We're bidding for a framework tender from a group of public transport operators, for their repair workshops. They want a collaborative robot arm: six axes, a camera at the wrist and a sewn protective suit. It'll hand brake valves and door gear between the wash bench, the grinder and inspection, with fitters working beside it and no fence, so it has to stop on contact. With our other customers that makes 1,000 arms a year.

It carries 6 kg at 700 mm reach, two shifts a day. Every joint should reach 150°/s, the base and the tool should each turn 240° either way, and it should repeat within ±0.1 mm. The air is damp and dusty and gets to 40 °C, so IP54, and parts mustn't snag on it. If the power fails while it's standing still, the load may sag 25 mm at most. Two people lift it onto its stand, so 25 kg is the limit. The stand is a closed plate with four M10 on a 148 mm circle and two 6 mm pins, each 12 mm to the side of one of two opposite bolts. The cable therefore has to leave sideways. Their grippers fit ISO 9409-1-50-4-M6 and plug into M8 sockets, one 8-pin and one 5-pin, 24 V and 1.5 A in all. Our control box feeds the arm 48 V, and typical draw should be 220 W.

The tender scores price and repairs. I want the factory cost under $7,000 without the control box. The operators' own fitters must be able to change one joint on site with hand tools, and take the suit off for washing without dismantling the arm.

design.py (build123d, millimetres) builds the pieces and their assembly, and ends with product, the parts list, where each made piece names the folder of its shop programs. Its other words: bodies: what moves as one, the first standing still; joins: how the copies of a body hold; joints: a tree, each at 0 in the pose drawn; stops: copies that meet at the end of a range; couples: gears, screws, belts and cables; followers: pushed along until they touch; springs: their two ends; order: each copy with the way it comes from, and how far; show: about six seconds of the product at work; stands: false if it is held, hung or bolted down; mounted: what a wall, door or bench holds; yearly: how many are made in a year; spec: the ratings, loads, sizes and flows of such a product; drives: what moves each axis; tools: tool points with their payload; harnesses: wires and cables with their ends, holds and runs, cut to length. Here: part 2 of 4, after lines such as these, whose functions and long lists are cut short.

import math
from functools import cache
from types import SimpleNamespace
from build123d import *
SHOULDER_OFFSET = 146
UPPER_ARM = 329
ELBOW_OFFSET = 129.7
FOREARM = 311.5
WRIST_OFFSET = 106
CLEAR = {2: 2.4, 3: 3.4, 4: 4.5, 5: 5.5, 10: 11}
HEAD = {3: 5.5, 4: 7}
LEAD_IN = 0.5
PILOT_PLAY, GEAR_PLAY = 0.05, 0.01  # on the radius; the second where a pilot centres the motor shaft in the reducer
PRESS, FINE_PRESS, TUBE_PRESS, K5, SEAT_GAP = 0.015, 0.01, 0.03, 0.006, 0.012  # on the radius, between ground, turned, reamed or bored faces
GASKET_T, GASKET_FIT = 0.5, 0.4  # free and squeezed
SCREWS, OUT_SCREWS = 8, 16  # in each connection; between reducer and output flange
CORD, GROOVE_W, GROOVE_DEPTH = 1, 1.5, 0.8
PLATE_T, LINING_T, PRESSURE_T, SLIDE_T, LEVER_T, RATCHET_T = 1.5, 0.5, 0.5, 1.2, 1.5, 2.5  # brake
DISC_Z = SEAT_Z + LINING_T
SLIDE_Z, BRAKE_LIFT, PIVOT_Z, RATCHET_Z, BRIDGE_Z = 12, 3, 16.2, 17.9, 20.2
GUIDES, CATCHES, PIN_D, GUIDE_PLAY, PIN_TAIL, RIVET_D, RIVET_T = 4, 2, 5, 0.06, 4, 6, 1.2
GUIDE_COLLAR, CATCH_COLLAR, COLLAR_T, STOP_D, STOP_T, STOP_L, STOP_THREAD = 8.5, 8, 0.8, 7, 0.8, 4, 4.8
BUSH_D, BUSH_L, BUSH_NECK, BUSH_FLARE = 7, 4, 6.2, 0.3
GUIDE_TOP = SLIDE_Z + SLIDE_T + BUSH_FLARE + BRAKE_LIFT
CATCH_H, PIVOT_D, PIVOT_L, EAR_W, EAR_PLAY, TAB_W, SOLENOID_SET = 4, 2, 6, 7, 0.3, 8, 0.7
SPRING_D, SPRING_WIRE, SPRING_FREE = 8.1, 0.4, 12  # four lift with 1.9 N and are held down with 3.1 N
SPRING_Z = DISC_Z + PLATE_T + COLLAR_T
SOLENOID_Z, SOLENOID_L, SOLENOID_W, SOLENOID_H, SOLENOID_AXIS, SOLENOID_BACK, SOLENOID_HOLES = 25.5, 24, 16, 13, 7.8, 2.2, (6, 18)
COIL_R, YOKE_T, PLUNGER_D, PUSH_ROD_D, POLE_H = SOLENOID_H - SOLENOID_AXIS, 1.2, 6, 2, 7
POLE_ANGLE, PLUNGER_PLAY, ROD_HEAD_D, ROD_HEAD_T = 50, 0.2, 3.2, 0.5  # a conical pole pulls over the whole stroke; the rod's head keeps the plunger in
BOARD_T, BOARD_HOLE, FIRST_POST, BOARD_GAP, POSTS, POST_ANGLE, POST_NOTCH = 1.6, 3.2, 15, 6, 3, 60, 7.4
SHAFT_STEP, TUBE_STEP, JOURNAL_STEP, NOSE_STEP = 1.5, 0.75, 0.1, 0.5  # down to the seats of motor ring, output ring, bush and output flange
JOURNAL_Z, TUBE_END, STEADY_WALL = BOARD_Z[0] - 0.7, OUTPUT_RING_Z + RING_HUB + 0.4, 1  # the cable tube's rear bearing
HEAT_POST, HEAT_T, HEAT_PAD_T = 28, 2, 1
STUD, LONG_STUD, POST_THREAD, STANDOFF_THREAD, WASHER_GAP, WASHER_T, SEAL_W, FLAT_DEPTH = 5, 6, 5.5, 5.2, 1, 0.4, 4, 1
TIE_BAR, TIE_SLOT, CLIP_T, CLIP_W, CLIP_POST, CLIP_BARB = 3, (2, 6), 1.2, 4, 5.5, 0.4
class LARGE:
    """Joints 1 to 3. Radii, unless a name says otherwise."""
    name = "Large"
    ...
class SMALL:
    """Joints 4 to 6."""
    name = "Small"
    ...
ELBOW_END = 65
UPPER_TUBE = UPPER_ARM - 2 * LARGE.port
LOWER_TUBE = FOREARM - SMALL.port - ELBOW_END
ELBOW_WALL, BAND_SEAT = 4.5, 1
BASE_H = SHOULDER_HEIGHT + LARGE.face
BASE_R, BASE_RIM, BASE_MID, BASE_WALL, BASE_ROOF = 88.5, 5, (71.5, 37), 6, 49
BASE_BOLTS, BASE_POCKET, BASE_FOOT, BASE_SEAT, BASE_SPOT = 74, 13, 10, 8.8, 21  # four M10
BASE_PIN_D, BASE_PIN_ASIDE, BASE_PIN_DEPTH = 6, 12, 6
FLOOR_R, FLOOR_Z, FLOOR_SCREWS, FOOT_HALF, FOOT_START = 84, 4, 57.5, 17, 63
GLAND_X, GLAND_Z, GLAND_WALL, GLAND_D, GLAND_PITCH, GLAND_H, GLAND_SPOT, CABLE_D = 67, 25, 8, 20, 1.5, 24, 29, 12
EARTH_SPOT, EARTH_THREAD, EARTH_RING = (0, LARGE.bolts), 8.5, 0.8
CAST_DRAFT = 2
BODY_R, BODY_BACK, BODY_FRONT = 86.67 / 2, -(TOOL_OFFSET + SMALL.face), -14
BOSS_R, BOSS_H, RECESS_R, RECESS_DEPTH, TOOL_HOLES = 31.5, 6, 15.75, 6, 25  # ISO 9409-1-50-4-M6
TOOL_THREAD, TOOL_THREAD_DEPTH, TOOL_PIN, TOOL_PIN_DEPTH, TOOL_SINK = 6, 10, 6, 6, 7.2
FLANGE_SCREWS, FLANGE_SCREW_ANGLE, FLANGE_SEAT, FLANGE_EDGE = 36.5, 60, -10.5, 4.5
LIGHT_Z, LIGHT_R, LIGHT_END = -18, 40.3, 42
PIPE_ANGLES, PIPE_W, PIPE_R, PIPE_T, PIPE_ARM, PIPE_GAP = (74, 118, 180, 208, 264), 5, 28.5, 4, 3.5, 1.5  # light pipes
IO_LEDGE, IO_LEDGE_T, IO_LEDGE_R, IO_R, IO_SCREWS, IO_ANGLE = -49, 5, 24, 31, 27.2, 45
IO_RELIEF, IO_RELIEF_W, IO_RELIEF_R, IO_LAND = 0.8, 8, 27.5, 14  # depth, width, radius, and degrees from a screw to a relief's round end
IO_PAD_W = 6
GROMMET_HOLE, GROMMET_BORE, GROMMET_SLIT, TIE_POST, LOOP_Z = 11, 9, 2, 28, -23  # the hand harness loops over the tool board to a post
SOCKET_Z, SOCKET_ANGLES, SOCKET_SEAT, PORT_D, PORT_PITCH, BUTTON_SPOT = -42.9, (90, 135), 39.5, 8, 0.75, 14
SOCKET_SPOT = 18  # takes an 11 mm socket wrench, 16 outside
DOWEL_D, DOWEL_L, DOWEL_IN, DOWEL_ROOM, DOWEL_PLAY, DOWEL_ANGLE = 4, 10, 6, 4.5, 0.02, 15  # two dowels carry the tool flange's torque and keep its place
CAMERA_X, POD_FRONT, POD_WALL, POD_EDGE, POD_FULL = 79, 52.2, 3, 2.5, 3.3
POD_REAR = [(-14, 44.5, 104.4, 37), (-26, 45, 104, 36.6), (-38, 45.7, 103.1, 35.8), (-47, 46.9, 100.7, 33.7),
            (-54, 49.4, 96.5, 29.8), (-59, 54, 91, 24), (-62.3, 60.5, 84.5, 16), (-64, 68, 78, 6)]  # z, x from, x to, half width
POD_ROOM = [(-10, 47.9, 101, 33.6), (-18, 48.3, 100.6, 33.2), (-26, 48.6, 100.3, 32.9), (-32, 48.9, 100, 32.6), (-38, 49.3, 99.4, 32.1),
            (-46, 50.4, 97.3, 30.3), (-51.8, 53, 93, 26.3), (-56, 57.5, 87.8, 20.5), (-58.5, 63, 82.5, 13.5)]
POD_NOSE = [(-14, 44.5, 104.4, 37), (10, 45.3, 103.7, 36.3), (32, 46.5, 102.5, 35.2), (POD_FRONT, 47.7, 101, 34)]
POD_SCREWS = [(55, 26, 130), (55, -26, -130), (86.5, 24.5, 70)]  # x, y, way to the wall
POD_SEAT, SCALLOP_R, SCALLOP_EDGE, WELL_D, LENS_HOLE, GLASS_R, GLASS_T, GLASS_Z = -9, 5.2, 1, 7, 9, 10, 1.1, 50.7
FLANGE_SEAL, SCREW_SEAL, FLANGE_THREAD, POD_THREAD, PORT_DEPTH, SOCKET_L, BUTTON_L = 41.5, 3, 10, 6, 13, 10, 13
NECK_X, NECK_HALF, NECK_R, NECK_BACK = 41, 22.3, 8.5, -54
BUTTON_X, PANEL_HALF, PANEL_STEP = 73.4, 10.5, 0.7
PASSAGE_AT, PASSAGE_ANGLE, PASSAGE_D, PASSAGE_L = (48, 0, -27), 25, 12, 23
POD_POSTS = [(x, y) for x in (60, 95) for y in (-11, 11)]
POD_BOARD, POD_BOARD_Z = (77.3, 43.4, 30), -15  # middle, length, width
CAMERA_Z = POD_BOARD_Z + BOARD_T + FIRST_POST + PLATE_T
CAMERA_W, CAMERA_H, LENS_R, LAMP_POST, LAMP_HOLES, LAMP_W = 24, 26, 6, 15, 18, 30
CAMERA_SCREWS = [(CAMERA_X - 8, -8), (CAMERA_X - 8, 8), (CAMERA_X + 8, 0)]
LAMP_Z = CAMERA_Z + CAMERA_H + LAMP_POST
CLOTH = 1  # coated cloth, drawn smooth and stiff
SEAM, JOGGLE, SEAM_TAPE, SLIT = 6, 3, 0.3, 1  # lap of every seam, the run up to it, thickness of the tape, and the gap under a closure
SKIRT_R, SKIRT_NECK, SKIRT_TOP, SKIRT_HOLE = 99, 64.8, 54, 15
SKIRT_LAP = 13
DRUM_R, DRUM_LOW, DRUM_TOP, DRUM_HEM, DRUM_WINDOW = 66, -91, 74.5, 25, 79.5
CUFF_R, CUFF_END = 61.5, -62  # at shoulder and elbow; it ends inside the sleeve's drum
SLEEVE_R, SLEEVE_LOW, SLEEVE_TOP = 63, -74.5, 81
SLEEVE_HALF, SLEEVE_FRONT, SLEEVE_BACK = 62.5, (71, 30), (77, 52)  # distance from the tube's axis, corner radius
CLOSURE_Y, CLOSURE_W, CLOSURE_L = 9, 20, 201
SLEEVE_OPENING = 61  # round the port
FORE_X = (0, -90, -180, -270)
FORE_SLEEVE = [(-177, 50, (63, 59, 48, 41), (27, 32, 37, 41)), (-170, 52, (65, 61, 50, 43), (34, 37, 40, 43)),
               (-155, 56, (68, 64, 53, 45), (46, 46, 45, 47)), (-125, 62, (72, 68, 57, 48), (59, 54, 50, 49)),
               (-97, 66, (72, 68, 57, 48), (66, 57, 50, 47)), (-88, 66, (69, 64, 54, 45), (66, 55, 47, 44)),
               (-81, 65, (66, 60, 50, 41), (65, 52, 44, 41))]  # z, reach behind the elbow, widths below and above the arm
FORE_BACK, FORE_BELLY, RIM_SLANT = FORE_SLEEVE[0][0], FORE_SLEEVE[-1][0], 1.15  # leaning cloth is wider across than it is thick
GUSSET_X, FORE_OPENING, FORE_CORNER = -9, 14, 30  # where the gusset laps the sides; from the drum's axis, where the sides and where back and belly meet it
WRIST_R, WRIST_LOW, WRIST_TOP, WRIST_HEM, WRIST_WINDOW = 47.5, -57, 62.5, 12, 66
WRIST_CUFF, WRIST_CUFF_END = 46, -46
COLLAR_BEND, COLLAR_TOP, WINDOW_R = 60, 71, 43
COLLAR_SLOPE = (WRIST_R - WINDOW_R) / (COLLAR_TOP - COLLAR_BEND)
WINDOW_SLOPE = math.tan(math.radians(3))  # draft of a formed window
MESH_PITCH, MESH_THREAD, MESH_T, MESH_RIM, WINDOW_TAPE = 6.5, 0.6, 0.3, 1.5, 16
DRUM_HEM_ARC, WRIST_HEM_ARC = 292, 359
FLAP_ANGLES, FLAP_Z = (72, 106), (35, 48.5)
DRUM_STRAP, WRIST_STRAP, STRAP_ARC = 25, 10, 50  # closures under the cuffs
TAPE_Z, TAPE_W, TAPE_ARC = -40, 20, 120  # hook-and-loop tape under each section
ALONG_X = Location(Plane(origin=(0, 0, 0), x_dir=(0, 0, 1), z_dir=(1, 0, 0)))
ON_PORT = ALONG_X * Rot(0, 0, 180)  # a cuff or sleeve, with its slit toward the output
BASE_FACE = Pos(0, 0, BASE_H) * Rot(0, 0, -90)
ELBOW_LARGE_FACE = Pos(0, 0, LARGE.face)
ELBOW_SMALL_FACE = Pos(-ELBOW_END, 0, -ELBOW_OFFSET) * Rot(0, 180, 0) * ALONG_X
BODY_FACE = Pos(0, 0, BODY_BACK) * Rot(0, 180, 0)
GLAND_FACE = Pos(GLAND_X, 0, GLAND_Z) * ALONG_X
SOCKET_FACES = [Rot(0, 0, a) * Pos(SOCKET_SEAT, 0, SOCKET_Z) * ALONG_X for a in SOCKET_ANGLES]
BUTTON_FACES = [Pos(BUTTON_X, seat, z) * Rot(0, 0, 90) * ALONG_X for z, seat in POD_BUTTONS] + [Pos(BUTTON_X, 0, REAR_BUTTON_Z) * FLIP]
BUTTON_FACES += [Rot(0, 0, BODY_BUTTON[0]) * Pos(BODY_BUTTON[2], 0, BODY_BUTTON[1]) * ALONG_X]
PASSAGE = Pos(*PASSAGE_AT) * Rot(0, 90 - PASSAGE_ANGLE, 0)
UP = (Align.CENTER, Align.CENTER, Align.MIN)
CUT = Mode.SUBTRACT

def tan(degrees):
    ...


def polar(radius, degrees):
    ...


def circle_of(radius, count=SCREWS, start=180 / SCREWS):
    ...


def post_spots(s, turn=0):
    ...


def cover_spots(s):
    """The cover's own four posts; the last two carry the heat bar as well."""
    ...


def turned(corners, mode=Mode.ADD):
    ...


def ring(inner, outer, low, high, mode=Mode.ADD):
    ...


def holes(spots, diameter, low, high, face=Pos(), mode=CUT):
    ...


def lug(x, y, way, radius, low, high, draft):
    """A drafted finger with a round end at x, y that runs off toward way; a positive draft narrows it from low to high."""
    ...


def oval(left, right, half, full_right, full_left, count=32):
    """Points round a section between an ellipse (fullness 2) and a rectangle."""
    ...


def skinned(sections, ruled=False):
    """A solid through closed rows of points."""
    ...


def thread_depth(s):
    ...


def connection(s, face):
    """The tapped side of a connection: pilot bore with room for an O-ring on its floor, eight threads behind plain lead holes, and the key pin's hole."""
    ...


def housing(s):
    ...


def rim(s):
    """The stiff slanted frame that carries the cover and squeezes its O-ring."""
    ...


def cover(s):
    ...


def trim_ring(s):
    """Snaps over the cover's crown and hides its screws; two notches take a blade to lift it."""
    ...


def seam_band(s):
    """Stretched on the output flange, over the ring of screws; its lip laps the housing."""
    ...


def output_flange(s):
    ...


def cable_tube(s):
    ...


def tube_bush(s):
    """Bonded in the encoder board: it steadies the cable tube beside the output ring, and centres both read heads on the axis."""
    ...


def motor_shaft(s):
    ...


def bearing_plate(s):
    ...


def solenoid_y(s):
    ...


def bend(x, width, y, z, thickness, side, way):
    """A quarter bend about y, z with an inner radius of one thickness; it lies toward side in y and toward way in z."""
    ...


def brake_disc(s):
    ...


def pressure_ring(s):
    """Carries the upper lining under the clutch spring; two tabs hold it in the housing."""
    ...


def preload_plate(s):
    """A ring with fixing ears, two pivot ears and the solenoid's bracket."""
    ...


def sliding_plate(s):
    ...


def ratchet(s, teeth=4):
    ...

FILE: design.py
def brake_lever(s):
    """A fork whose two noses press the sliding plate; the solenoid pushes the tab on one arm."""
    fold, nose = BRIDGE_Z - LEVER_T, PIVOT_Z - SLIDE_Z - SLIDE_T
    with BuildPart() as lever:
        with Locations((s.pivot_x, 0, BRIDGE_Z)):
            Box(EAR_W, 2 * s.arm - 4 * LEVER_T, LEVER_T, align=UP)
        for side in (1, -1):
            bend(s.pivot_x, EAR_W, side * (s.arm - 2 * LEVER_T), fold, LEVER_T, side, 1)
            with BuildSketch(Plane.XZ.offset(-side * (s.arm - LEVER_T / 2))):
                with Locations((s.pivot_x - EAR_W / 2, PIVOT_Z + 2.1)):
                    Rectangle((EAR_W + TAB_W) / 2 - s.pivot_x, 3.6, align=(Align.MIN, Align.MAX))
                    Rectangle(EAR_W, 4.7, align=(Align.MIN, Align.MAX))
                with Locations((0, PIVOT_Z - 1)):
                    Circle(nose - 1)
                for x, width in [(s.pivot_x, EAR_W)] + [(0, TAB_W)] * (side > 0):
                    with Locations((x, PIVOT_Z)):
                        Rectangle(width, fold - PIVOT_Z, align=(Align.CENTER, Align.MIN))
                with Locations((s.pivot_x, PIVOT_Z)):
                    Circle(PIVOT_D / 2 + 0.1, mode=CUT)
            extrude(amount=LEVER_T / 2, both=True)
        bend(0, TAB_W, s.arm + LEVER_T, fold, LEVER_T, -1, 1)
        with Locations((0, s.arm + LEVER_T, BRIDGE_Z)):
            Box(TAB_W, solenoid_y(s) + 3 - s.arm - LEVER_T, LEVER_T, align=(Align.CENTER, Align.MIN, Align.MIN))
    return lever.part


def rivet_tail(z, grip, collar, blank):
    """A pin's collar and its tail through a plate whose underside is at z, before or after the tail is upset."""
    tail, end = PIN_TAIL / 2, z - RIVET_T * ((RIVET_D / PIN_TAIL) ** 2 if blank else 1)
    head = [(tail, end)] if blank else [(RIVET_D / 2, end), (RIVET_D / 2, z), (tail, z)]
    return [(0, end), *head, (tail, z + grip), (collar / 2, z + grip), (collar / 2, z + grip + COLLAR_T)]


def guide_pin_profile(blank=False, stock=0):
    shank = (PIN_D - GUIDE_PLAY) / 2 + stock
    return rivet_tail(DISC_Z, PLATE_T, GUIDE_COLLAR, blank) + [(shank, SPRING_Z), (shank, GUIDE_TOP, 0.3 + stock), (0, GUIDE_TOP)]


def catch_pin_profile(blank=False):
    plate = SLIDE_Z + SLIDE_T
    return rivet_tail(SLIDE_Z, SLIDE_T, CATCH_COLLAR, blank) + [(PIN_D / 2, plate + COLLAR_T), (PIN_D / 2, plate + CATCH_H, 0.2), (0, plate + CATCH_H)]


def guide_bush_profile(blank=False):
    """Before or after its neck is flared over the sliding plate."""
    bore, neck, lip, plate = PIN_D / 2, BUSH_NECK / 2, BUSH_D / 2, SLIDE_Z + SLIDE_T
    top = plate + BUSH_FLARE * ((lip ** 2 - bore ** 2) / (neck ** 2 - bore ** 2) if blank else 1)
    end = [(neck, top)] if blank else [(neck, plate), (lip, plate), (lip, top)]
    return [(bore, SLIDE_Z - BUSH_L), (lip, SLIDE_Z - BUSH_L), (lip, SLIDE_Z), (neck, SLIDE_Z), *end, (bore, top)]


def make_catch_pin():
    with BuildPart() as pin:
        turned(catch_pin_profile())
    return pin.part


def guide_pin(blank):
    with BuildPart() as pin:
        turned(guide_pin_profile(blank))
        holes([(0, 0)], 3, GUIDE_TOP - STOP_THREAD, GUIDE_TOP)
    return pin.part


def make_guide_pin():
    return guide_pin(blank=False)


def make_guide_bush():
    """Four of them let the sliding plate tilt by 0.6 degrees at most, 0.3 at a catch pin."""
    with BuildPart() as bush:
        turned(guide_bush_profile())
    return bush.part


def make_stop_screw():
    with BuildPart() as screw:
        turned([(0, -STOP_L), (1.5, -STOP_L), (1.5, 0), (STOP_D / 2, 0), (STOP_D / 2, STOP_T, 0.2), (0, STOP_T)])
        hexagon(1.5, -0.8, 2, CUT)
    return screw.part


def make_brake_spring():
    with BuildPart() as spring:
        ring(SPRING_D / 2 - SPRING_WIRE, SPRING_D / 2, 0, SLIDE_Z - SPRING_Z)
    return spring.part


def pole_face(diameter):
    """Radius and height of the cone on which pole and plunger meet."""
    return diameter / 2, POLE_H + (diameter - PUSH_ROD_D) / 2 / tan(POLE_ANGLE / 2)


def make_solenoid():
    guide, bore = PUSH_ROD_D + PLUNGER_PLAY, PLUNGER_D + PLUNGER_PLAY
    with BuildPart() as frame:
        with Locations((0, SOLENOID_AXIS, 0)):
            Box(SOLENOID_W, SOLENOID_H, SOLENOID_L, align=(Align.CENTER, Align.MAX, Align.MIN))
        with Locations((0, SOLENOID_AXIS - SOLENOID_BACK, YOKE_T)):
            Box(SOLENOID_W, SOLENOID_H, SOLENOID_L - 2 * YOKE_T, align=(Align.CENTER, Align.MAX, Align.MIN), mode=CUT)
        ring(0, COIL_R - 0.1, YOKE_T, SOLENOID_L - YOKE_T)
        turned([(0, 0), (guide / 2, 0), pole_face(guide), pole_face(bore), (bore / 2, SOLENOID_L), (0, SOLENOID_L)], CUT)
        holes([(0, z) for z in SOLENOID_HOLES], 2, -SOLENOID_AXIS, SOLENOID_BACK - SOLENOID_AXIS, Rot(90, 0, 0))
    return frame.part


def make_solenoid_plunger():
    tip = BRIDGE_Z + LEVER_T - SOLENOID_Z
    neck = tip + ROD_HEAD_T
    with BuildPart() as plunger:
        turned([(0, neck), (PUSH_ROD_D / 2, neck), pole_face(PUSH_ROD_D), pole_face(PLUNGER_D), (PLUNGER_D / 2, SOLENOID_L + 1, 0.3), (0, SOLENOID_L + 1)])
        turned([(0, tip), (0.4, tip), (ROD_HEAD_D / 2, tip + 0.2), (ROD_HEAD_D / 2, neck), (0, neck)])  # crowned, as the lever tilts under it
    return plunger.part


# ---------------------------------------------------------------- joint: boards
def joint_board(s, bore, ties=False):
    with BuildPart() as board:
        with BuildSketch():
            Circle(s.board)
            Circle(bore, mode=CUT)
            with Locations((s.board_notch, 0)):
                RectangleRounded(30, 2 * s.way_half - 10, 2, align=(Align.MIN, Align.CENTER), mode=CUT)
            with Locations(Rot(0, 0, s.brake_turn) * Pos(0, solenoid_y(s) - COIL_R - 1)):
                RectangleRounded(SOLENOID_W + 2, 30, 1, align=(Align.CENTER, Align.MIN), mode=CUT)
            with Locations(*post_spots(s)):
                Circle(BOARD_HOLE / 2, mode=CUT)
            with Locations(*[Rot(0, 0, side * angle) * Pos(s.cover_r + 5, 0) for angle in s.cover_angles for side in (1, -1)]):
                SlotCenterToCenter(10, POST_NOTCH, mode=CUT)
            if ties:
                with Locations((-bore - TIE_BAR, 0), (s.board_notch - TIE_BAR, 0)):
                    RectangleRounded(*TIE_SLOT, 0.8, align=(Align.MAX, Align.CENTER), mode=CUT)
        extrude(amount=BOARD_T)
    return board.part


def encoder_board(s):
    return joint_board(s, s.tube - JOURNAL_STEP + STEADY_WALL)


def control_board(s):
    return joint_board(s, s.tube)


def drive_board(s):
    return joint_board(s, s.tube_bore - 1, ties=True)


def heat_bar(s):
    """Takes the heat of the bridge's transistors through two aluminium posts into the housing."""
    x, y = cover_spots(s)[2]
    with BuildPart() as bar:
        with BuildSketch() as outline:
            with Locations((x, 0)):
                Rectangle(s.heat_w, 2 * y + POST_NOTCH)
            Circle(s.board, mode=Mode.INTERSECT)
            fillet(outline.vertices(), 1)
        extrude(amount=HEAT_T)
        holes(cover_spots(s)[2:], CLEAR[3], 0, HEAT_T)
    return bar.part


def heat_pad(s):
    with BuildPart() as pad:
        with Locations((cover_spots(s)[2][0], s.bridge_y + s.bridge_pitch)):
            Box(s.heat_w / 2, 3 * s.bridge_pitch - 2, HEAT_PAD_T, align=UP)
    return pad.part


def make_edge_clip():
    """Snaps over a board's edge into the slot behind it; a bundle is tied to its post."""
    nose, catch, back = -TIE_BAR - 1.2, -TIE_BAR - 0.1, 0.25
    jaw = [(nose, -CLIP_T), (nose, -0.3), (catch, CLIP_BARB), (catch, 0), (back, 0)]
    with BuildPart() as clip:
        with BuildSketch(Plane.XZ):
            Polygon((CLIP_T, -CLIP_POST), (CLIP_T, BOARD_T + CLIP_T), *[(x, BOARD_T - z) for x, z in jaw], *jaw[::-1], (0, -CLIP_T), (0, -CLIP_POST), align=None)
        extrude(amount=CLIP_W / 2, both=True)
    return clip.part


def make_board_stacker():
    with BuildPart() as block:
        Box(13.2, 3.4, BOARD_GAP, align=UP)
    return block.part


# ---------------------------------------------------------------- the joint's made pieces in both sizes
def make_large_housing():
    return housing(LARGE)


def make_large_rim():
    return rim(LARGE)


def make_large_cover():
    return cover(LARGE)


def make_large_trim_ring():
    return trim_ring(LARGE)


def make_large_seam_band():
    return seam_band(LARGE)


def make_large_output_flange():
    return output_flange(LARGE)


def make_large_cable_tube():
    return cable_tube(LARGE)


def make_large_tube_bush():
    return tube_bush(LARGE)


def make_large_motor_shaft():
    return motor_shaft(LARGE)


def make_large_bearing_plate():
    return bearing_plate(LARGE)


def make_large_brake_disc():
    return brake_disc(LARGE)


def make_large_pressure_ring():
    return pressure_ring(LARGE)


def make_large_preload_plate():
    return preload_plate(LARGE)


def make_large_sliding_plate():
    return sliding_plate(LARGE)


def make_large_ratchet():
    return ratchet(LARGE)


def make_large_brake_lever():
    return brake_lever(LARGE)


def make_large_heat_bar():
    return heat_bar(LARGE)


def make_large_encoder_board():
    return encoder_board(LARGE)


def make_large_control_board():
    return control_board(LARGE)


def make_large_drive_board():
    return drive_board(LARGE)


def make_small_housing():
    return housing(SMALL)


def make_small_rim():
    return rim(SMALL)


def make_small_cover():
    return cover(SMALL)


def make_small_trim_ring():
    return trim_ring(SMALL)


def make_small_seam_band():
    return seam_band(SMALL)


def make_small_output_flange():
    return output_flange(SMALL)


def make_small_cable_tube():
    return cable_tube(SMALL)


def make_small_tube_bush():
    return tube_bush(SMALL)


def make_small_motor_shaft():
    return motor_shaft(SMALL)


def make_small_bearing_plate():
    return bearing_plate(SMALL)


def make_small_brake_disc():
    return brake_disc(SMALL)


def make_small_pressure_ring():
    return pressure_ring(SMALL)


def make_small_preload_plate():
    return preload_plate(SMALL)


def make_small_sliding_plate():
    return sliding_plate(SMALL)


def make_small_ratchet():
    return ratchet(SMALL)


def make_small_brake_lever():
    return brake_lever(SMALL)


def make_small_heat_bar():
    return heat_bar(SMALL)


def make_small_encoder_board():
    return encoder_board(SMALL)


def make_small_control_board():
    return control_board(SMALL)


def make_small_drive_board():
    return drive_board(SMALL)


# ---------------------------------------------------------------- base
def base_cone(inset, low, high):
    with BuildPart() as cone:
        with BuildSketch(Plane.XZ):
            with BuildLine():
                Polyline((LARGE.port_r - inset, BASE_H), (LARGE.port_r - inset - 0.5, BASE_H + 5), (0, BASE_H + 5), (0, -5), (BASE_R - inset + 0.2, -5), (BASE_R - inset - 0.2, BASE_RIM))
                ThreePointArc((BASE_R - inset - 0.2, BASE_RIM), (BASE_MID[0] - inset, BASE_MID[1]), (LARGE.port_r - inset, BASE_H))
            make_face()
            with Locations((0, low)):
                Rectangle(2 * BASE_R, high - low, align=Align.MIN, mode=Mode.INTERSECT)
        revolve(axis=Axis.Z)
    return cone.part


def floor_outline(play):
    """The recess for the floor plate, between the four feet."""
    with BuildSketch(mode=Mode.PRIVATE) as outline:
        Circle(FLOOR_R - play)
        with PolarLocations(FOOT_START + 20, 4, 45):
            RectangleRounded(40 + 2 * play, 2 * (FOOT_HALF + play), 6 + play, mode=CUT)
    return outline.sketch


def base_outside(stock=0):
    with BuildPart() as body:
        add(base_cone(0, -stock, BASE_H + stock))
        for k, (x, y) in enumerate(circle_of(BASE_BOLTS, 4, 45)):
            add(lug(x, y, 45 + 90 * k, BASE_POCKET - 1, BASE_FOOT, BASE_H + 5, -CAST_DRAFT), mode=CUT)
        for z, half, x in ((BASE_FOOT - 1, 30, GLAND_X + 1.5), (BASE_H, 32, GLAND_X - 0.5)):
            with BuildSketch(Plane.XY.offset(z)):
                with Locations((x, 0)):
                    RectangleRounded(40, 2 * half, 4, align=(Align.MIN, Align.CENTER))
        loft(ruled=True, mode=CUT)
    return body.part


def base_room():
    with BuildPart() as room:
        add(base_cone(BASE_WALL + 1, FLOOR_Z, BASE_ROOF))
        for k, (x, y) in enumerate(circle_of(BASE_BOLTS - 2, 4, 45)):
            add(lug(x, y, 45 + 90 * k, BASE_POCKET + BASE_WALL, 0, BASE_H, -CAST_DRAFT), mode=CUT)
        with BuildSketch(Plane.XZ):
            Polygon((GLAND_X - GLAND_WALL + 1, 0), (BASE_R, 0), (BASE_R, BASE_H), (GLAND_X - GLAND_WALL - 1.5, BASE_H), align=None)
        extrude(amount=BASE_R, both=True, mode=CUT)
        turned([(0, BASE_ROOF), (LARGE.throat + 1, BASE_ROOF), (LARGE.throat, BASE_H + 5), (0, BASE_H + 5)])
        loft([Pos(0, 0, FLOOR_Z) * floor_outline(0), Pos(0, 0, -FLOOR_Z) * floor_outline(-0.4)], ruled=True)
    return room.part


def base_pin_spots():
    return [tuple((Rot(0, 0, a) * Pos(BASE_BOLTS, BASE_PIN_ASIDE)).position)[:2] for a in (45, 225)]


def make_base():
    with BuildPart() as base:
        add(base_outside())
        add(base_room(), mode=CUT)
        connection(LARGE, BASE_FACE)
        holes(circle_of(BASE_BOLTS, 4, 45), CLEAR[10], 0, BASE_FOOT)
        holes(circle_of(BASE_BOLTS, 4, 45), BASE_SPOT, BASE_SEAT, BASE_FOOT)
        holes(base_pin_spots(), BASE_PIN_D, 0, BASE_PIN_DEPTH)
        holes(circle_of(FLOOR_SCREWS, 4, 45), 3, FLOOR_Z, FLOOR_Z + POST_THREAD)
        holes([EARTH_SPOT], 4, BASE_ROOF, BASE_ROOF + EARTH_THREAD)
        holes([(0, 0)], GLAND_D, -GLAND_WALL - 3, 0, GLAND_FACE)
        holes([(0, 0)], GLAND_SPOT, 0, 3, GLAND_FACE)
    return base.part


def make_floor_plate():
    with BuildPart() as plate:
        extrude(floor_outline(0.6), PLATE_T)
        holes(circle_of(FLOOR_SCREWS, 4, 45), CLEAR[3], 0, PLATE_T)
    return plate.part


def make_floor_gasket():
    with BuildPart() as gasket:
        extrude(floor_outline(0.6), GASKET_T)
        holes(circle_of(FLOOR_SCREWS, 4, 45), CLEAR[3], 0, GASKET_T)
        holes([(0, 0)], 2 * FLOOR_SCREWS - 14, 0, GASKET_T)
    return gasket.part


def make_gland():
    with BuildPart() as gland:
        turned([(0, -7), (GLAND_D / 2, -7), (GLAND_D / 2, 10), (11.5, 10), (11.5, GLAND_H, 3.5), (0, GLAND_H)])
        for low, height in ((0, 5.8), (10, 8)):
            with BuildSketch(Plane.XY.offset(low)):
                RegularPolygon(12, 6, major_radius=False, rotation=30)
            extrude(amount=height)
        ring(0, CABLE_D / 2, -7, GLAND_H, CUT)
    return gland.part


# ---------------------------------------------------------------- arms and elbow
def flare_z(s):
    return s.flange_t + s.gap_w + BAND_SEAT


def tube_end(s):
    """Pilot, flange, the gap for the screw heads and the band's seat."""
    gap = s.flange_t + s.gap_w
    return [(s.pilot - PILOT_PLAY - LEAD_IN, -s.pilot_h), (s.pilot - PILOT_PLAY, LEAD_IN - s.pilot_h), (s.pilot - PILOT_PLAY, 0), (s.tube_flange, 0),
            (s.tube_flange, s.flange_t), (s.bolts - s.bolt_d - 0.5, s.flange_t), (s.bolts - s.bolt_d - 0.5, gap), (s.tube_flange, gap),
            (s.tube_flange, flare_z(s)), (s.flare, flare_z(s))]


def waisted(end, waist, length):
    """A round body with the same outline at both ends and an arc between them."""
    other = [(r, length - z) for r, z in end]
    with BuildPart() as body:
        with BuildSketch(Plane.XZ):
            with BuildLine():
                Polyline(*end[::-1], (0, end[0][1]), (0, other[0][1]), *other)
                ThreePointArc(other[-1], (waist, length / 2), end[-1])
            make_face()
        revolve(axis=Axis.Z)
    return body.part


def tube_room(s, length):
    bore, start = s.throat - 0.5, flare_z(s) + 2
    return waisted([(bore, -25), (bore, start), (s.flare - s.tube_wall - 3, start + 8)], s.waist - s.tube_wall, length)


def arm_tube(s, length):
    with BuildPart() as arm:
        add(waisted(tube_end(s), s.waist, length))
        add(tube_room(s, length), mode=CUT)
        for z in (0, length - s.flange_t):
            with BuildSketch(Plane.XY.offset(z)):  # the screws are laid in from the side
                with PolarLocations(s.bolts + 5, SCREWS, 180 / SCREWS):
                    SlotCenterToCenter(10, CLEAR[s.bolt_d])
            extrude(amount=s.flange_t, mode=CUT)
            holes([(s.bolts, 0)], s.pin_d + 0.1, z, z + s.flange_t)
    return arm.part


def arm_band(s):
    with BuildPart() as band:
        turned([(s.tube_flange - 0.1, 0.2), (s.port_r - 0.2, 0.2), (s.flare + 0.3, flare_z(s) - 0.1), (s.tube_flange - 0.1, flare_z(s) - 0.1)])
    return band.part


def make_upper_arm():
    return arm_tube(LARGE, UPPER_TUBE)


def make_lower_arm():
    return arm_tube(SMALL, LOWER_TUBE)


def make_upper_arm_band():
    return arm_band(LARGE)


def make_lower_arm_band():
    return arm_band(SMALL)


def elbow_body(inset):
    """A quarter bend of round sections, inset within the skin."""
    drop, sections = ELBOW_OFFSET + LARGE.face, []
    for k in range(9):
        c, s = polar(1, 90 * k / 8)
        inside = Vector(-ELBOW_END + (ELBOW_END - LARGE.port_r) * c, 0, LARGE.face - (drop - SMALL.port_r) * s)
        outside = Vector(-ELBOW_END + (ELBOW_END + LARGE.port_r) * c, 0, LARGE.face - (drop + SMALL.port_r) * s)
        across = (outside - inside).normalized()
        outside += across * 3 * (2 * c * s) ** 2
        middle, radius = (inside + outside) / 2, (outside - inside).length / 2 - inset
        ends = middle + across * radius, middle - across * radius
        sections.append(Wire([Edge.make_three_point_arc(ends[0], middle + (0, radius, 0), ends[1]), Edge.make_line(ends[1], ends[0])]))
    with BuildPart() as body:
        add(Solid.make_loft(sections))
        mirror(about=Plane.XZ)
    return body.part


def elbow_room():
    with BuildPart() as room:
        add(elbow_body(ELBOW_WALL))
        split(bisect_by=Plane(ELBOW_LARGE_FACE).offset(-thread_depth(LARGE) - 5), keep=Keep.BOTTOM)
        split(bisect_by=Plane(ELBOW_SMALL_FACE).offset(-thread_depth(SMALL) - 4), keep=Keep.BOTTOM)
        for s, face in ((LARGE, ELBOW_LARGE_FACE), (SMALL, ELBOW_SMALL_FACE)):
            holes([(0, 0)], 2 * s.throat, -thread_depth(s) - 8, 25, face, Mode.ADD)
    return room.part


def make_elbow():
    with BuildPart() as elbow:
        add(elbow_body(0))
        add(elbow_room(), mode=CUT)
        connection(LARGE, ELBOW_LARGE_FACE)
        connection(SMALL, ELBOW_SMALL_FACE)
    return elbow.part


# ---------------------------------------------------------------- end module
def pod(rows, inset=0):
    return skinned([[(x, y, z) for x, y in oval(left + inset, right - inset, half - inset, POD_FULL, POD_FULL)] for z, left, right, half in rows])


def end_outside(stock=0):
    """Barrel, neck and the back of the camera pod; stock lengthens it for machining."""
    front = BODY_FRONT + stock
    rows = [(BODY_FRONT + 6, POD_REAR[0][1] - 0.2, POD_REAR[0][2] + 0.2, POD_REAR[0][3] + 0.2)] + POD_REAR
    with BuildPart() as body:
        add(pod(rows))
        with BuildPart(mode=CUT):  # the sunk button panel runs round the back of the pod
            with BuildSketch(Plane.XZ) as panel:
                Polygon((BUTTON_X - PANEL_HALF, -16), (BUTTON_X - PANEL_HALF - 2, -70), (BUTTON_X + PANEL_HALF + 2, -70), (BUTTON_X + PANEL_HALF, -16), align=None)
                fillet(panel.vertices().group_by(Axis.Y)[-1], PANEL_HALF - 0.5)
            extrude(amount=50, both=True)
            add(pod([(z + PANEL_STEP, *rest) for z, *rest in rows], PANEL_STEP), mode=CUT)
        with BuildPart():
            with BuildSketch(Plane.YZ.offset(NECK_X - 9)) as neck:
                Polygon((-28, NECK_BACK), (28, NECK_BACK), (29.5, 0), (-29.5, 0), align=None)
                fillet(neck.vertices().group_by(Axis.Y)[0], 22)
            extrude(amount=23)
            with Locations(*[(NECK_X, side * (NECK_HALF + NECK_R), NECK_BACK) for side in (1, -1)]):
                Cone(NECK_R + 1, NECK_R - 0.4, -NECK_BACK, align=UP, mode=CUT)
        with Locations(Pos(0, 0, BODY_BACK - stock) * Rot(0, 0, 180)):
            Cone(BODY_R - (front - BODY_BACK) * tan(0.7), BODY_R + stock * tan(0.7), front - BODY_BACK + stock, align=UP)
        split(bisect_by=Plane.XY.offset(front), keep=Keep.BOTTOM)
    return body.part

def pod_room():
    """The hollow behind the camera, with bosses for screws, buttons and board"""
    top, deep = POD_ROOM[0][0] + 1, POD_REAR[-1][0]
    with BuildPart() as room:
        add(pod(POD_ROOM))
        add(lug(*POD_SCREWS[2][:2], 120, 3.7, top, deep, -1.5), mode=CUT)  # web to the button boss
        for x, y, way in POD_SCREWS:
            add(lug(x, y, way, 4, top, deep, -1.5), mode=CUT)
        add(lug(BUTTON_X, 34, 90, 11, top, deep, -1.5), mode=CUT)
        for x, y in POD_POSTS:
            add(lug(x, y, 0 if x > CAMERA_X else math.copysign(150, y), 3.3, POD_BOARD_Z, deep, -1.5), mode=CUT)
    return room.part


def flange_screw_spots():
    return circle_of(FLANGE_SCREWS, 4, FLANGE_SCREW_ANGLE)


def flange_dowel_spots():
    return circle_of(FLANGE_SCREWS, 2, DOWEL_ANGLE)


def spot_face(face):
    return SOCKET_SPOT if face in SOCKET_FACES else BUTTON_SPOT


def io_screw_spots():
    return circle_of(IO_SCREWS, 3, IO_ANGLE)


def io_reliefs():
    """Start, middle and end of the arcs along which the ledge is sunk: the tool board lies on three lands, with its vias clear of the metal"""
    return list(zip(*[circle_of(IO_RELIEF_R, 3, IO_ANGLE + angle) for angle in (IO_LAND, 60, 120 - IO_LAND)]))


def light_track():
    return Edge.make_three_point_arc(*[polar(LIGHT_R + 2.9, angle) for angle in (LIGHT_END, 180, -LIGHT_END)])


def make_end_body():
    with BuildPart() as body:
        add(end_outside())
        add(pod_room(), mode=CUT)
        turned([(0, BODY_BACK), (SMALL.pilot, BODY_BACK), (SMALL.pilot, IO_LEDGE - IO_LEDGE_T), (IO_LEDGE_R, IO_LEDGE - IO_LEDGE_T), (IO_LEDGE_R, IO_LEDGE),
                (SMALL.pilot, IO_LEDGE), (SMALL.pilot, BODY_FRONT - LEAD_IN), (SMALL.pilot + LEAD_IN, BODY_FRONT), (0, BODY_FRONT)], CUT)
        with BuildSketch(Plane.XY.offset(IO_LEDGE)):
            for arc in io_reliefs():
                SlotArc(Edge.make_three_point_arc(*arc), IO_RELIEF_W)
        extrude(amount=-IO_RELIEF, mode=CUT)
        connection(SMALL, BODY_FACE)
        with BuildSketch(Plane.XY.offset(LIGHT_Z)):  # rebate for the light ring, and windows for its pipes
            SlotArc(light_track(), 6)
            with Locations(*[Rot(0, 0, a) * Pos(FLANGE_SCREWS, 0) for a in PIPE_ANGLES]):
                Rectangle(14, PIPE_W + 1)
        extrude(amount=BODY_FRONT - LIGHT_Z, mode=CUT)
        holes(flange_screw_spots(), 4, BODY_FRONT - FLANGE_THREAD, BODY_FRONT)
        holes(flange_dowel_spots(), DOWEL_D - 2 * PRESS, BODY_FRONT - DOWEL_IN, BODY_FRONT)
        holes([spot[:2] for spot in POD_SCREWS], 3, BODY_FRONT - POD_THREAD, BODY_FRONT)
        holes(POD_POSTS, 3, POD_BOARD_Z - POST_THREAD, POD_BOARD_Z)
        holes(io_screw_spots(), 3, IO_LEDGE - IO_LEDGE_T, IO_LEDGE)
        holes([(0, 0)], PASSAGE_D, -PASSAGE_L, 10, PASSAGE)
        for face in SOCKET_FACES + BUTTON_FACES:
            holes([(0, 0)], PORT_D, -PORT_DEPTH, 0, face)
            holes([(0, 0)], spot_face(face), 0, 12, face)
    return body.part


def tool_flange_profile():
    back = BODY_FRONT - SMALL.pilot_h
    return [(0, back), (SMALL.pilot - PILOT_PLAY, back, LEAD_IN), (SMALL.pilot - PILOT_PLAY, BODY_FRONT), (BODY_R, BODY_FRONT), (BODY_R, -BOSS_H),
            (BOSS_R, -BOSS_H), (BOSS_R, 0, 1), (RECESS_R, 0, 1), (RECESS_R, -RECESS_DEPTH), (0, -RECESS_DEPTH)]


def tool_hole_spots():
    """Four threads, then two dowel holes."""
    return circle_of(TOOL_HOLES, 4, 45) + circle_of(TOOL_HOLES, 4, 0)[:2]


def make_tool_flange():
    with BuildPart() as flange:
        turned(tool_flange_profile())
        fillet(flange.edges().filter_by(GeomType.CIRCLE).group_by(SortBy.RADIUS)[-1].sort_by(Axis.Z)[-1], FLANGE_EDGE)
        holes(tool_hole_spots()[:4], TOOL_THREAD, -TOOL_THREAD_DEPTH, 0)
        holes(tool_hole_spots()[4:], TOOL_PIN, -TOOL_PIN_DEPTH, 0)
        with Locations(*at_spots(tool_hole_spots(), -1)):
            Cone(TOOL_SINK / 2 - 1, TOOL_SINK / 2, 1, align=UP, mode=CUT)
        with BuildSketch(Plane.XY.offset(BODY_FRONT)):  # the light pipes pass through the pilot
            with Locations(*[Rot(0, 0, a) * Pos(PIPE_R + 5, 0) for a in PIPE_ANGLES]):
                SlotCenterToCenter(10, PIPE_W + 3)
        extrude(amount=-SMALL.pilot_h, mode=CUT)
        holes(flange_screw_spots(), CLEAR[4], BODY_FRONT, 0)
        holes(flange_screw_spots(), HEAD[4] + 2, FLANGE_SEAT, 0)
        holes(flange_dowel_spots(), DOWEL_D + DOWEL_PLAY, BODY_FRONT, BODY_FRONT + DOWEL_ROOM)
        ring(FLANGE_SEAL - GROOVE_W / 2, FLANGE_SEAL + GROOVE_W / 2, BODY_FRONT, BODY_FRONT + GROOVE_DEPTH, CUT)
        holes(flange_screw_spots(), 2 * SCREW_SEAL + CORD, BODY_FRONT, BODY_FRONT + GROOVE_DEPTH)
    return flange.part


def light_pipe():
    """Stands over a lamp on the tool board; its slanted top mirrors the light outward into the ring"""
    foot, inner = IO_LEDGE + BOARD_T + PIPE_GAP, PIPE_R - PIPE_T / 2
    with BuildPart() as pipe:
        with BuildSketch(Plane.XY.offset(LIGHT_Z)):
            with Locations((inner, 0)):
                Rectangle(LIGHT_R + 1 - inner, PIPE_W, align=(Align.MIN, Align.CENTER))
        extrude(amount=PIPE_ARM, taper=1)
        split(bisect_by=Plane((inner, 0, LIGHT_Z), z_dir=(1, 0, -1)))
        with BuildSketch(Plane.XY.offset(LIGHT_Z)):
            with Locations((PIPE_R, 0)):
                Rectangle(PIPE_T, PIPE_W)
        extrude(amount=foot - LIGHT_Z, taper=1)
    return pipe.part


def make_light_ring():
    """Its round ends fill the rebate, so that the flange's O-ring has an unbroken seat; its frosted skin spreads the light along it."""
    with BuildPart() as light:
        with BuildSketch(Plane.XY.offset(LIGHT_Z)):
            SlotArc(light_track(), 5.8)
            Circle(BODY_R, mode=Mode.INTERSECT)
        extrude(amount=BODY_FRONT - LIGHT_Z, taper=1)
        with Locations(*[Rot(0, 0, angle) for angle in PIPE_ANGLES]):
            add(light_pipe())
    return light.part


def camera_cover_outside(stock=0):
    z, left, right, half = POD_NOSE[0]
    with BuildPart() as nose:
        add(pod([(z - 6, left - 0.2, right + 0.15, half + 0.15)] + POD_NOSE))
        fillet(nose.faces().sort_by(Axis.Z)[-1].edges(), POD_EDGE)
        for x, y, way in POD_SCREWS[:2]:
            add(lug(x, y, way, SCALLOP_R, POD_SEAT, POD_FRONT + 1, -CAST_DRAFT), mode=CUT)
            fillet(nose.edges(Select.NEW).filter_by_position(Axis.Z, POD_SEAT + 1, POD_FRONT + 1), SCALLOP_EDGE)
        split(bisect_by=Plane.XY.offset(BODY_FRONT - stock))
    return nose.part


def camera_cover_room():
    z, left, right, half = POD_NOSE[0]
    roof = POD_FRONT - POD_WALL
    with BuildPart() as room:
        add(pod([(z - 6, left - 0.2, right + 0.15, half + 0.15)] + POD_NOSE[:-1] + [(roof, *POD_NOSE[-1][1:])], POD_WALL))
        for (x, y, way), radius in zip(POD_SCREWS, (SCALLOP_R, SCALLOP_R, WELL_D / 2 - 1)):
            add(lug(x, y, way, radius + POD_WALL - 0.3, z - 7, POD_FRONT, -CAST_DRAFT), mode=CUT)
    return room.part


def make_camera_cover():
    with BuildPart() as hood:
        add(camera_cover_outside(-GASKET_FIT))
        add(camera_cover_room(), mode=CUT)
        holes([spot[:2] for spot in POD_SCREWS], CLEAR[3], BODY_FRONT, POD_SEAT)
        holes([POD_SCREWS[2][:2]], WELL_D, POD_SEAT, POD_FRONT)
        holes([(CAMERA_X, 0)], 2 * LENS_HOLE, POD_FRONT - POD_WALL, POD_FRONT)
        holes([(CAMERA_X, 0)], 2 * GLASS_R + 0.4, GLASS_Z, POD_FRONT)
    return hood.part


def make_pod_gasket():
    rim = make_camera_cover().faces().sort_by(Axis.Z)[0]
    with BuildPart() as gasket:
        extrude(Pos(0, 0, -BODY_FRONT - GASKET_FIT) * rim, GASKET_T, dir=(0, 0, 1))
    return gasket.part


def make_camera_glass():
    with BuildPart() as glass:
        ring(0, GLASS_R, 0, GLASS_T)
    return glass.part


def pod_plate(thickness, hole):
    with BuildPart() as plate:
        with BuildSketch():
            with Locations((POD_BOARD[0], 0)):
                RectangleRounded(*POD_BOARD[1:], 4)
        extrude(amount=thickness)
        holes(POD_POSTS, hole, 0, thickness)
    return plate.part


def make_extender_board():
    return pod_plate(BOARD_T, BOARD_HOLE)


def make_camera_bracket():
    with BuildPart() as bracket:
        add(pod_plate(PLATE_T, CLEAR[3]))
        holes(CAMERA_SCREWS, CLEAR[3], 0, PLATE_T)
    return bracket.part


def lamp_spots():
    return [(CAMERA_X + x * LAMP_HOLES / 2, y * LAMP_HOLES / 2) for x in (-1, 1) for y in (-1, 1)]


def make_camera():
    nose = LAMP_Z - CAMERA_Z + 4
    with BuildPart() as camera:
        with BuildSketch():
            with Locations((CAMERA_X, 0)):
                RectangleRounded(CAMERA_W, CAMERA_W, 1.5)
        extrude(amount=CAMERA_H)
        holes([(CAMERA_X, 0)], 2 * LENS_R, CAMERA_H, nose, mode=Mode.ADD)
        with Locations((CAMERA_X, 0, nose - 1.5)):
            Cone(2.5, LENS_R - 1, 1.5, align=UP, mode=CUT)
        holes(CAMERA_SCREWS, 3, 0, POST_THREAD)
        holes(lamp_spots(), 2, CAMERA_H - 4, CAMERA_H)
    return camera.part


def make_lamp_board():
    with BuildPart() as board:
        with BuildSketch():
            with Locations((CAMERA_X - 3, 0)):
                RectangleRounded(LAMP_W + 6, LAMP_W, 4)
        extrude(amount=BOARD_T)
        holes([(CAMERA_X, 0)], 2 * LENS_R + 0.6, 0, BOARD_T)
        holes(lamp_spots(), 2.2, 0, BOARD_T)
    return board.part


def make_tool_board():
    with BuildPart() as board:
        with BuildSketch():
            Circle(IO_R)
            Circle(GROMMET_HOLE / 2, mode=CUT)
        extrude(amount=BOARD_T)
        holes(io_screw_spots(), BOARD_HOLE, 0, BOARD_T)
    return board.part


def make_tool_board_pad():
    """Squeezed in a relief of the ledge, it insulates the board's underside and leads its heat to the end body"""
    with BuildPart() as pad:
        with BuildSketch():
            SlotArc(Edge.make_three_point_arc(*io_reliefs()[0]), IO_PAD_W)
        extrude(amount=IO_RELIEF)
    return pad.part


def make_board_grommet():
    """Snapped into the tool board: the harness turns freely in it."""
    bore, seat, top = GROMMET_BORE / 2, GROMMET_HOLE / 2, BOARD_T + CLIP_T
    with BuildPart() as grommet:
        turned([(bore, -CLIP_T, 0.4), (seat - 0.1, -CLIP_T), (seat + CLIP_BARB, 0), (seat, 0), (seat, BOARD_T), (seat + 1, BOARD_T), (seat + 1, top, 0.3), (bore, top, 0.6)])
        with BuildSketch():
            Rectangle(GROMMET_SLIT, GROMMET_HOLE, align=(Align.CENTER, Align.MIN))
        extrude(amount=top, both=True, mode=CUT)
    return grommet.part


def tool_socket(pins):
    """M8 socket, IEC 61076-2-104."""
    with BuildPart() as socket:
        with BuildSketch():
            RegularPolygon(5.5, 6, major_radius=False, rotation=30)
        extrude(amount=3)
        ring(0, PORT_D / 2, -SOCKET_L, 0)
        ring(2.8, 4.1, 0.5, 3, CUT)
        holes(circle_of(1.8, pins, 0), 0.7, 0, 3)
    return socket.part


def make_button():
    with BuildPart() as button:
        turned([(0, -BUTTON_L), (PORT_D / 2, -BUTTON_L), (PORT_D / 2, 0), (5.2, 0), (5.2, 1.5, 0.6), (3.5, 1.5), (3.5, 2.8, 0.4), (0, 2.8)])
    return button.part


# ---------------------------------------------------------------- suit
def open_circle(radius):
    gap = math.degrees(SLIT / radius)
    with BuildLine(mode=Mode.PRIVATE) as section:
        CenterArc((0, 0), radius, gap / 2, 360 - gap)
    return section.wire()


def rolled(section, low, high, *openings):
    """A panel that lies round z: section is its inner side, and its edges stand square to the cloth."""
    inner = Shell.extrude(Pos(0, 0, low) * section, (0, 0, high - low))
    with BuildPart() as panel:
        add(Solid.thicken(inner.cut(*openings) if openings else inner, -CLOTH))
    return panel.part


def rod(radius, low, high, spots=((0, 0),)):
    """What crosses a panel along x."""
    with BuildPart() as body:
        holes(spots, 2 * radius, low, high, ALONG_X, Mode.ADD)
    return body.part


def conical(wide, narrow, height, *openings):
    """A panel that lies on a cone of these outer radii."""
    normal = Vector(height, 0, wide - narrow).normalized() * CLOTH
    gap = math.degrees(SLIT / narrow)
    slant = Rot(0, 0, gap / 2) * Edge.make_line((wide - CLOTH ** 2 / normal.X, 0, 0), Vector(narrow, 0, height) - normal)
    inner = Face.revolve(slant, 360 - gap, Axis.Z)
    with BuildPart() as panel:
        thicken(inner.cut(*openings) if openings else inner, CLOTH, normal_override=(0, 0, 1))
    return panel.part


def make_skirt():
    return conical(SKIRT_R, SKIRT_NECK, SKIRT_TOP, rod(SKIRT_HOLE, 0, SKIRT_R, [(GLAND_Z, 0)]))  # it opens through the cable's hole


def make_skirt_neck():
    return rolled(open_circle(SKIRT_NECK - CLOTH), SKIRT_TOP, SKIRT_TOP + SKIRT_LAP)


def corner_tape(radius, z, below, above):
    """Lies inside a round seam at z; the panels below and above it lean inward by these slopes."""
    (low_r, low_z), (high_r, high_z) = [polar(SEAM, math.degrees(math.atan2(1, -slope))) for slope in (below, above)]
    back = [(radius - low_r, z - low_z), (radius, z), (radius + high_r, z + high_z)]
    with BuildPart() as tape:
        turned(back + [(r - SEAM_TAPE, height) for r, height in back[::-1]])
        with Locations((radius, 0, z)):
            Box(4 * SEAM, SLIT, 4 * SEAM, mode=CUT)
    return tape.part


def make_skirt_seam_tape():
    return corner_tape(SKIRT_NECK - CLOTH, SKIRT_TOP, (SKIRT_R - SKIRT_NECK) / SKIRT_TOP, 0)


def make_collar_seam_tape():
    return corner_tape(WRIST_R - CLOTH, COLLAR_BEND, 0, COLLAR_SLOPE)


def saddle_tape(drum, cuff):
    """Lies inside the seam of a drum and its cuff; it is drawn wider at the flanks, where it is eased round"""
    foot = math.sqrt(drum ** 2 - cuff ** 2) - SEAM
    with BuildPart() as tape:
        for inset, mode in ((CLOTH, Mode.ADD), (CLOTH + SEAM_TAPE, CUT)):
            with BuildPart(mode=mode):
                Cylinder(drum - inset, 3 * drum, rotation=(0, 0, 180))
                add(Rot(180, 0, 0) * rod(cuff - inset, 0, 2 * drum))
        Cylinder(drum + SEAM, 4 * drum, rotation=(0, 0, 180), mode=Mode.INTERSECT)
        add(rod(cuff + SEAM, foot, 3 * drum), mode=Mode.INTERSECT)
        with Locations((drum, 0, -cuff)):
            Box(4 * SEAM, SLIT, 4 * SEAM, mode=CUT)
    return tape.part


def make_skirt_strap():
    slope = (SKIRT_R - SKIRT_NECK) / SKIRT_TOP
    with BuildPart() as strap:
        with BuildSketch(Plane.XZ):
            with Locations(Pos(SKIRT_NECK + 2 * slope, SKIRT_TOP - 2) * Rot(0, 0, math.degrees(math.atan(slope)))):
                Rectangle(CLOTH, WRIST_STRAP, align=(Align.MIN, Align.MAX))
        revolve(axis=Axis.Z, revolution_arc=STRAP_ARC)
    return strap.part


def make_shoulder_drum():
    return rolled(open_circle(DRUM_R - CLOTH), DRUM_LOW, DRUM_TOP, rod(CUFF_R - 2 * CLOTH, 0, DRUM_R))


def make_shoulder_cuff():
    return rolled(open_circle(CUFF_R - CLOTH), 0, SHOULDER_OFFSET + CUFF_END, rod(DRUM_R, -DRUM_R, DRUM_R))


def sleeve_section(inset=CLOTH):
    """Across the upper arm, with x toward the shoulder and the forearm."""
    (front, front_r), (back, back_r) = SLEEVE_FRONT, SLEEVE_BACK
    front, back, half, slit = front - inset, inset - back, SLEEVE_HALF - inset, CLOSURE_Y - CLOSURE_W / 2 + SEAM
    with BuildLine(mode=Mode.PRIVATE) as section:
        FilletPolyline((front, slit + SLIT), (front, half), (back, half), (back, -half), (front, -half), (front, slit),
                       radius=[r - inset for r in (front_r, back_r, back_r, front_r)])
    return section.wire()


def make_upper_sleeve():
    return rolled(sleeve_section(), 0, UPPER_ARM, rod(SLEEVE_R, -SLEEVE_TOP, SLEEVE_TOP, [(0, 0), (UPPER_ARM, 0)]))


def make_sleeve_drum():
    return rolled(open_circle(SLEEVE_R - CLOTH), SLEEVE_LOW, SLEEVE_TOP, rod(SLEEVE_OPENING, 0, SLEEVE_R))


def sleeve_room(inset):
    with BuildPart() as room:
        extrude(Face(sleeve_section(inset).close()), 2 * SLEEVE_R, (0, 0, 1))
    return ON_PORT * room.part


def make_sleeve_seam_tape():
    """Lies in the corner between the upper sleeve and a drum; at the flanks the two lap each other."""
    with BuildPart() as tape:
        ring(SLEEVE_R, SLEEVE_R + SEAM, SLEEVE_LOW, SLEEVE_TOP)
        add(sleeve_room(CLOTH), mode=Mode.INTERSECT)
        add(sleeve_room(CLOTH + SEAM), mode=CUT)
        with BuildPart(mode=CUT):
            add(sleeve_room(CLOTH + SEAM_TAPE))
            ring(0, SLEEVE_R + SEAM_TAPE, SLEEVE_LOW, SLEEVE_TOP, CUT)
        add(rod(SLEEVE_OPENING, 0, 2 * SLEEVE_R), mode=CUT)
        with Locations((SLEEVE_R, 0, -SLEEVE_FRONT[0])):
            Box(4 * SEAM, 2 * SEAM, 4 * SEAM, mode=CUT)
    return tape.part


def fore_outline(z, back, below, above, inset):
    """Points round the forearm's sleeve, which hangs from the top of the elbow."""
    sides = []
    for way, widths in ((1, below), (-1, above)):
        corner = [(0.95 * back, 0.48 * widths[0]), (0.66 * back, 0.88 * widths[0]), (0, widths[0]), (FORE_X[1] / 2, (widths[0] + widths[1]) / 2 + 0.5)]
        run = corner + [(FORE_X[1], widths[1])]
        for k in (1, 2):
            run += [((FORE_X[k] + FORE_X[k + 1]) / 2, (widths[k] + widths[k + 1]) / 2), (FORE_X[k + 1], widths[k + 1])]
        sides.append([Vector(x, way * y, z) for x, y in run + [(-FOREARM, widths[3] - 6)]])
    points = [Vector(back, 0, z), *sides[0], Vector(-FOREARM - 30, 0, z), *sides[1][::-1]]
    return [p + Vector(0, 0, 1).cross(b - a).normalized() * inset for a, p, b in zip(points[-1:] + points, points, points[1:] + points)]


@cache
def forearm_sleeve(inset):
    """Its sides lap onto the drum at the wrist; inset gives the room in it, which runs past back and belly."""
    over, slants = (-0.2 * inset, 0, 0, 0, 0, 0, 0.2 * inset), (RIM_SLANT, RIM_SLANT, 1.05, 1, 1, RIM_SLANT, RIM_SLANT)
    with BuildPart() as body:
        add(skinned([fore_outline(z + more, *row, share * inset) for (z, *row), more, share in zip(FORE_SLEEVE, over, slants)]))
        holes([(-FOREARM, 0)], 2 * (WRIST_R + CLOTH - inset), FORE_BACK - inset, FORE_BELLY + inset, mode=Mode.ADD)
    return body.part


@cache
def forearm_cloth():
    with BuildPart() as cloth:
        add(forearm_sleeve(0))
        add(forearm_sleeve(CLOTH), mode=CUT)
    return cloth.part


def forearm_wall(start, end, side=Align.CENTER):
    """An open strip between back and belly, which bulges a little as it is worn."""
    with BuildPart() as wall:
        add(forearm_cloth())
        with Locations((start, 0, FORE_BACK - CLOTH)):
            Box(end - start, FOREARM, -FORE_BACK, align=(Align.MIN, side, Align.MIN), mode=Mode.INTERSECT)
    return wall.part


def make_forearm_lower_side():
    return forearm_wall(FORE_OPENING - SEAM - FOREARM, GUSSET_X + SEAM, Align.MIN)


def make_forearm_upper_side():
    return forearm_wall(FORE_OPENING - SEAM - FOREARM, GUSSET_X + SEAM, Align.MAX)


def make_elbow_gusset():
    """At both ends its allowance steps out over a side."""
    with BuildPart() as gusset:
        add(forearm_wall(GUSSET_X + SEAM + JOGGLE, 2 * CUFF_R))
        for end in gusset.faces().filter_by(Plane.YZ):
            step = Vector(-JOGGLE, math.copysign(CLOTH, end.center().Y))
            extrude(end, step.length, step.normalized())
            extrude(Pos(step) * end, SEAM, (-1, 0, 0))
    return gusset.part


def lid_rows(out, inset):
    """Rows of points round the forearm's belly (out = 1) or back (-1), at its fold and at the end of its allowance; inset gives its inner side."""
    fold, end = (fore_outline(*row, RIM_SLANT * (CLOTH + inset)) for row in FORE_SLEEVE[::-out][:2])
    return [[a + (b - a) * inset / (SEAM + CLOTH) for a, b in zip(fold, end)], end]


def lid_collars(out):
    """Place and inner radius of the allowances that turn out: along the drum, and on the belly into the cuff."""
    return [(-FOREARM, WRIST_R)] + [(0, CUFF_R - 2 * CLOTH)] * (out > 0)


def forearm_lid(out, side=0):
    """Its allowance turns in along the sides and the gusset."""
    z = (FORE_BELLY if out > 0 else FORE_BACK) - out * CLOTH
    low, high = sorted((z, z + out * (SEAM + CLOTH)))
    with BuildPart() as panel:
        add(skinned(lid_rows(out, 0) + lid_rows(out, CLOTH)[::-1], ruled=True))
        for x, radius in lid_collars(out):
            holes([(x, 0)], 2 * (radius + CLOTH), low, high, mode=Mode.ADD)
            holes([(x, 0)], 2 * radius, low, high)
        with Locations((FORE_CORNER - FOREARM, side * SLIT, z)):
            Box(2 * FOREARM, FOREARM, 4 * SEAM, align=(Align.MIN, (Align.CENTER, Align.MIN, Align.MAX)[side], Align.CENTER), mode=Mode.INTERSECT)
    return panel.part


def make_forearm_panel():
    return forearm_lid(-1)


def make_forearm_belly():
    return forearm_lid(1, 1)


def make_forearm_belly_flap():
    return forearm_lid(1, -1)  # the sleeve opens between belly and flap


def make_elbow_cuff():
    return rolled(open_circle(CUFF_R - CLOTH), FORE_BELLY, CUFF_END)


def make_forearm_drum():
    with BuildPart() as opening:
        with Locations((FORE_OPENING, 0, 2 * CLOTH - FORE_BELLY - ELBOW_OFFSET)):
            Box(WRIST_R, 2 * WRIST_R, FORE_BELLY - FORE_BACK - 4 * CLOTH, align=(Align.MIN, Align.CENTER, Align.MIN))
    return rolled(open_circle(WRIST_R - CLOTH), WRIST_LOW, COLLAR_BEND, opening.part)


def make_window_collar():
    return conical(WRIST_R, WINDOW_R, COLLAR_TOP - COLLAR_BEND)


def make_wrist_drum():
    return rolled(open_circle(WRIST_R - CLOTH), WRIST_LOW, WRIST_TOP, rod(WRIST_CUFF - CLOTH, 0, WRIST_R))


def make_wrist_cuff():
    return rolled(open_circle(WRIST_CUFF - CLOTH), 0, WRIST_OFFSET + WRIST_CUFF_END, rod(WRIST_R, -WRIST_R, WRIST_R))


def make_sleeve_closure():
    with BuildPart() as strip:
        with BuildSketch():
            RectangleRounded(CLOSURE_L, CLOSURE_W, 1, align=(Align.MIN, Align.CENTER))
        extrude(amount=CLOTH)
    return strip.part


def make_closure_tape():
    with BuildPart() as tape:
        Box(CLOSURE_L, CLOSURE_W, CLOTH, align=(Align.MIN, Align.CENTER, Align.MIN))
    return tape.part


def hem(radius, height, arc, thickness=CLOTH):
    with BuildPart() as band:
        with BuildSketch(Plane.XZ):
            with Locations((radius, 0)):
                Rectangle(thickness, height, align=Align.MIN)
        revolve(axis=Axis.Z, revolution_arc=arc)
    return band.part


def make_shoulder_hem():
    return hem(DRUM_R, DRUM_HEM, DRUM_HEM_ARC)


def make_wrist_hem():
    return hem(WRIST_R, WRIST_HEM, WRIST_HEM_ARC)


def make_hand_flap():
    return hem(WRIST_CUFF, FLAP_Z[1] - FLAP_Z[0], FLAP_ANGLES[1] - FLAP_ANGLES[0])


def suit_tape(s, cloth):
    return hem(s.barrel, TAPE_W, TAPE_ARC, cloth - CLOTH - s.barrel)


def window_tape(drum):
    return hem(drum - 2 * CLOTH, WINDOW_TAPE, WRIST_HEM_ARC)


def round_panel(radius, slope=0, bend=0):
    """A disc whose allowance is turned down all round; its top lies at z = 0."""
    foot = radius + (SEAM + CLOTH) * slope
    with BuildPart() as panel:
        turned([(0, -CLOTH), (radius - CLOTH + CLOTH * slope, -CLOTH), (foot - CLOTH, -SEAM - CLOTH), (foot, -SEAM - CLOTH), (radius, 0), (0, 0)])
        *_, inner, outer = panel.edges().filter_by(GeomType.CIRCLE).sort_by(Axis.Z)
        if bend:
            fillet(inner, bend)
        fillet(outer, bend + CLOTH)
    return panel.part


def make_sleeve_cap():
    return round_panel(SLEEVE_R - CLOTH)


def drum_window(drum):
    """Its allowance lies inside the drum's tape."""
    return round_panel(drum - 2 * CLOTH - (SEAM + CLOTH) * WINDOW_SLOPE, WINDOW_SLOPE, CLOTH)


def make_shoulder_window():
    return drum_window(DRUM_R)


def make_forearm_window():
    """Its allowance lies outside the collar."""
    return round_panel(WINDOW_R + CLOTH - (CLOTH + MESH_T) * COLLAR_SLOPE, COLLAR_SLOPE)


def make_wrist_window():
    return drum_window(WRIST_R)
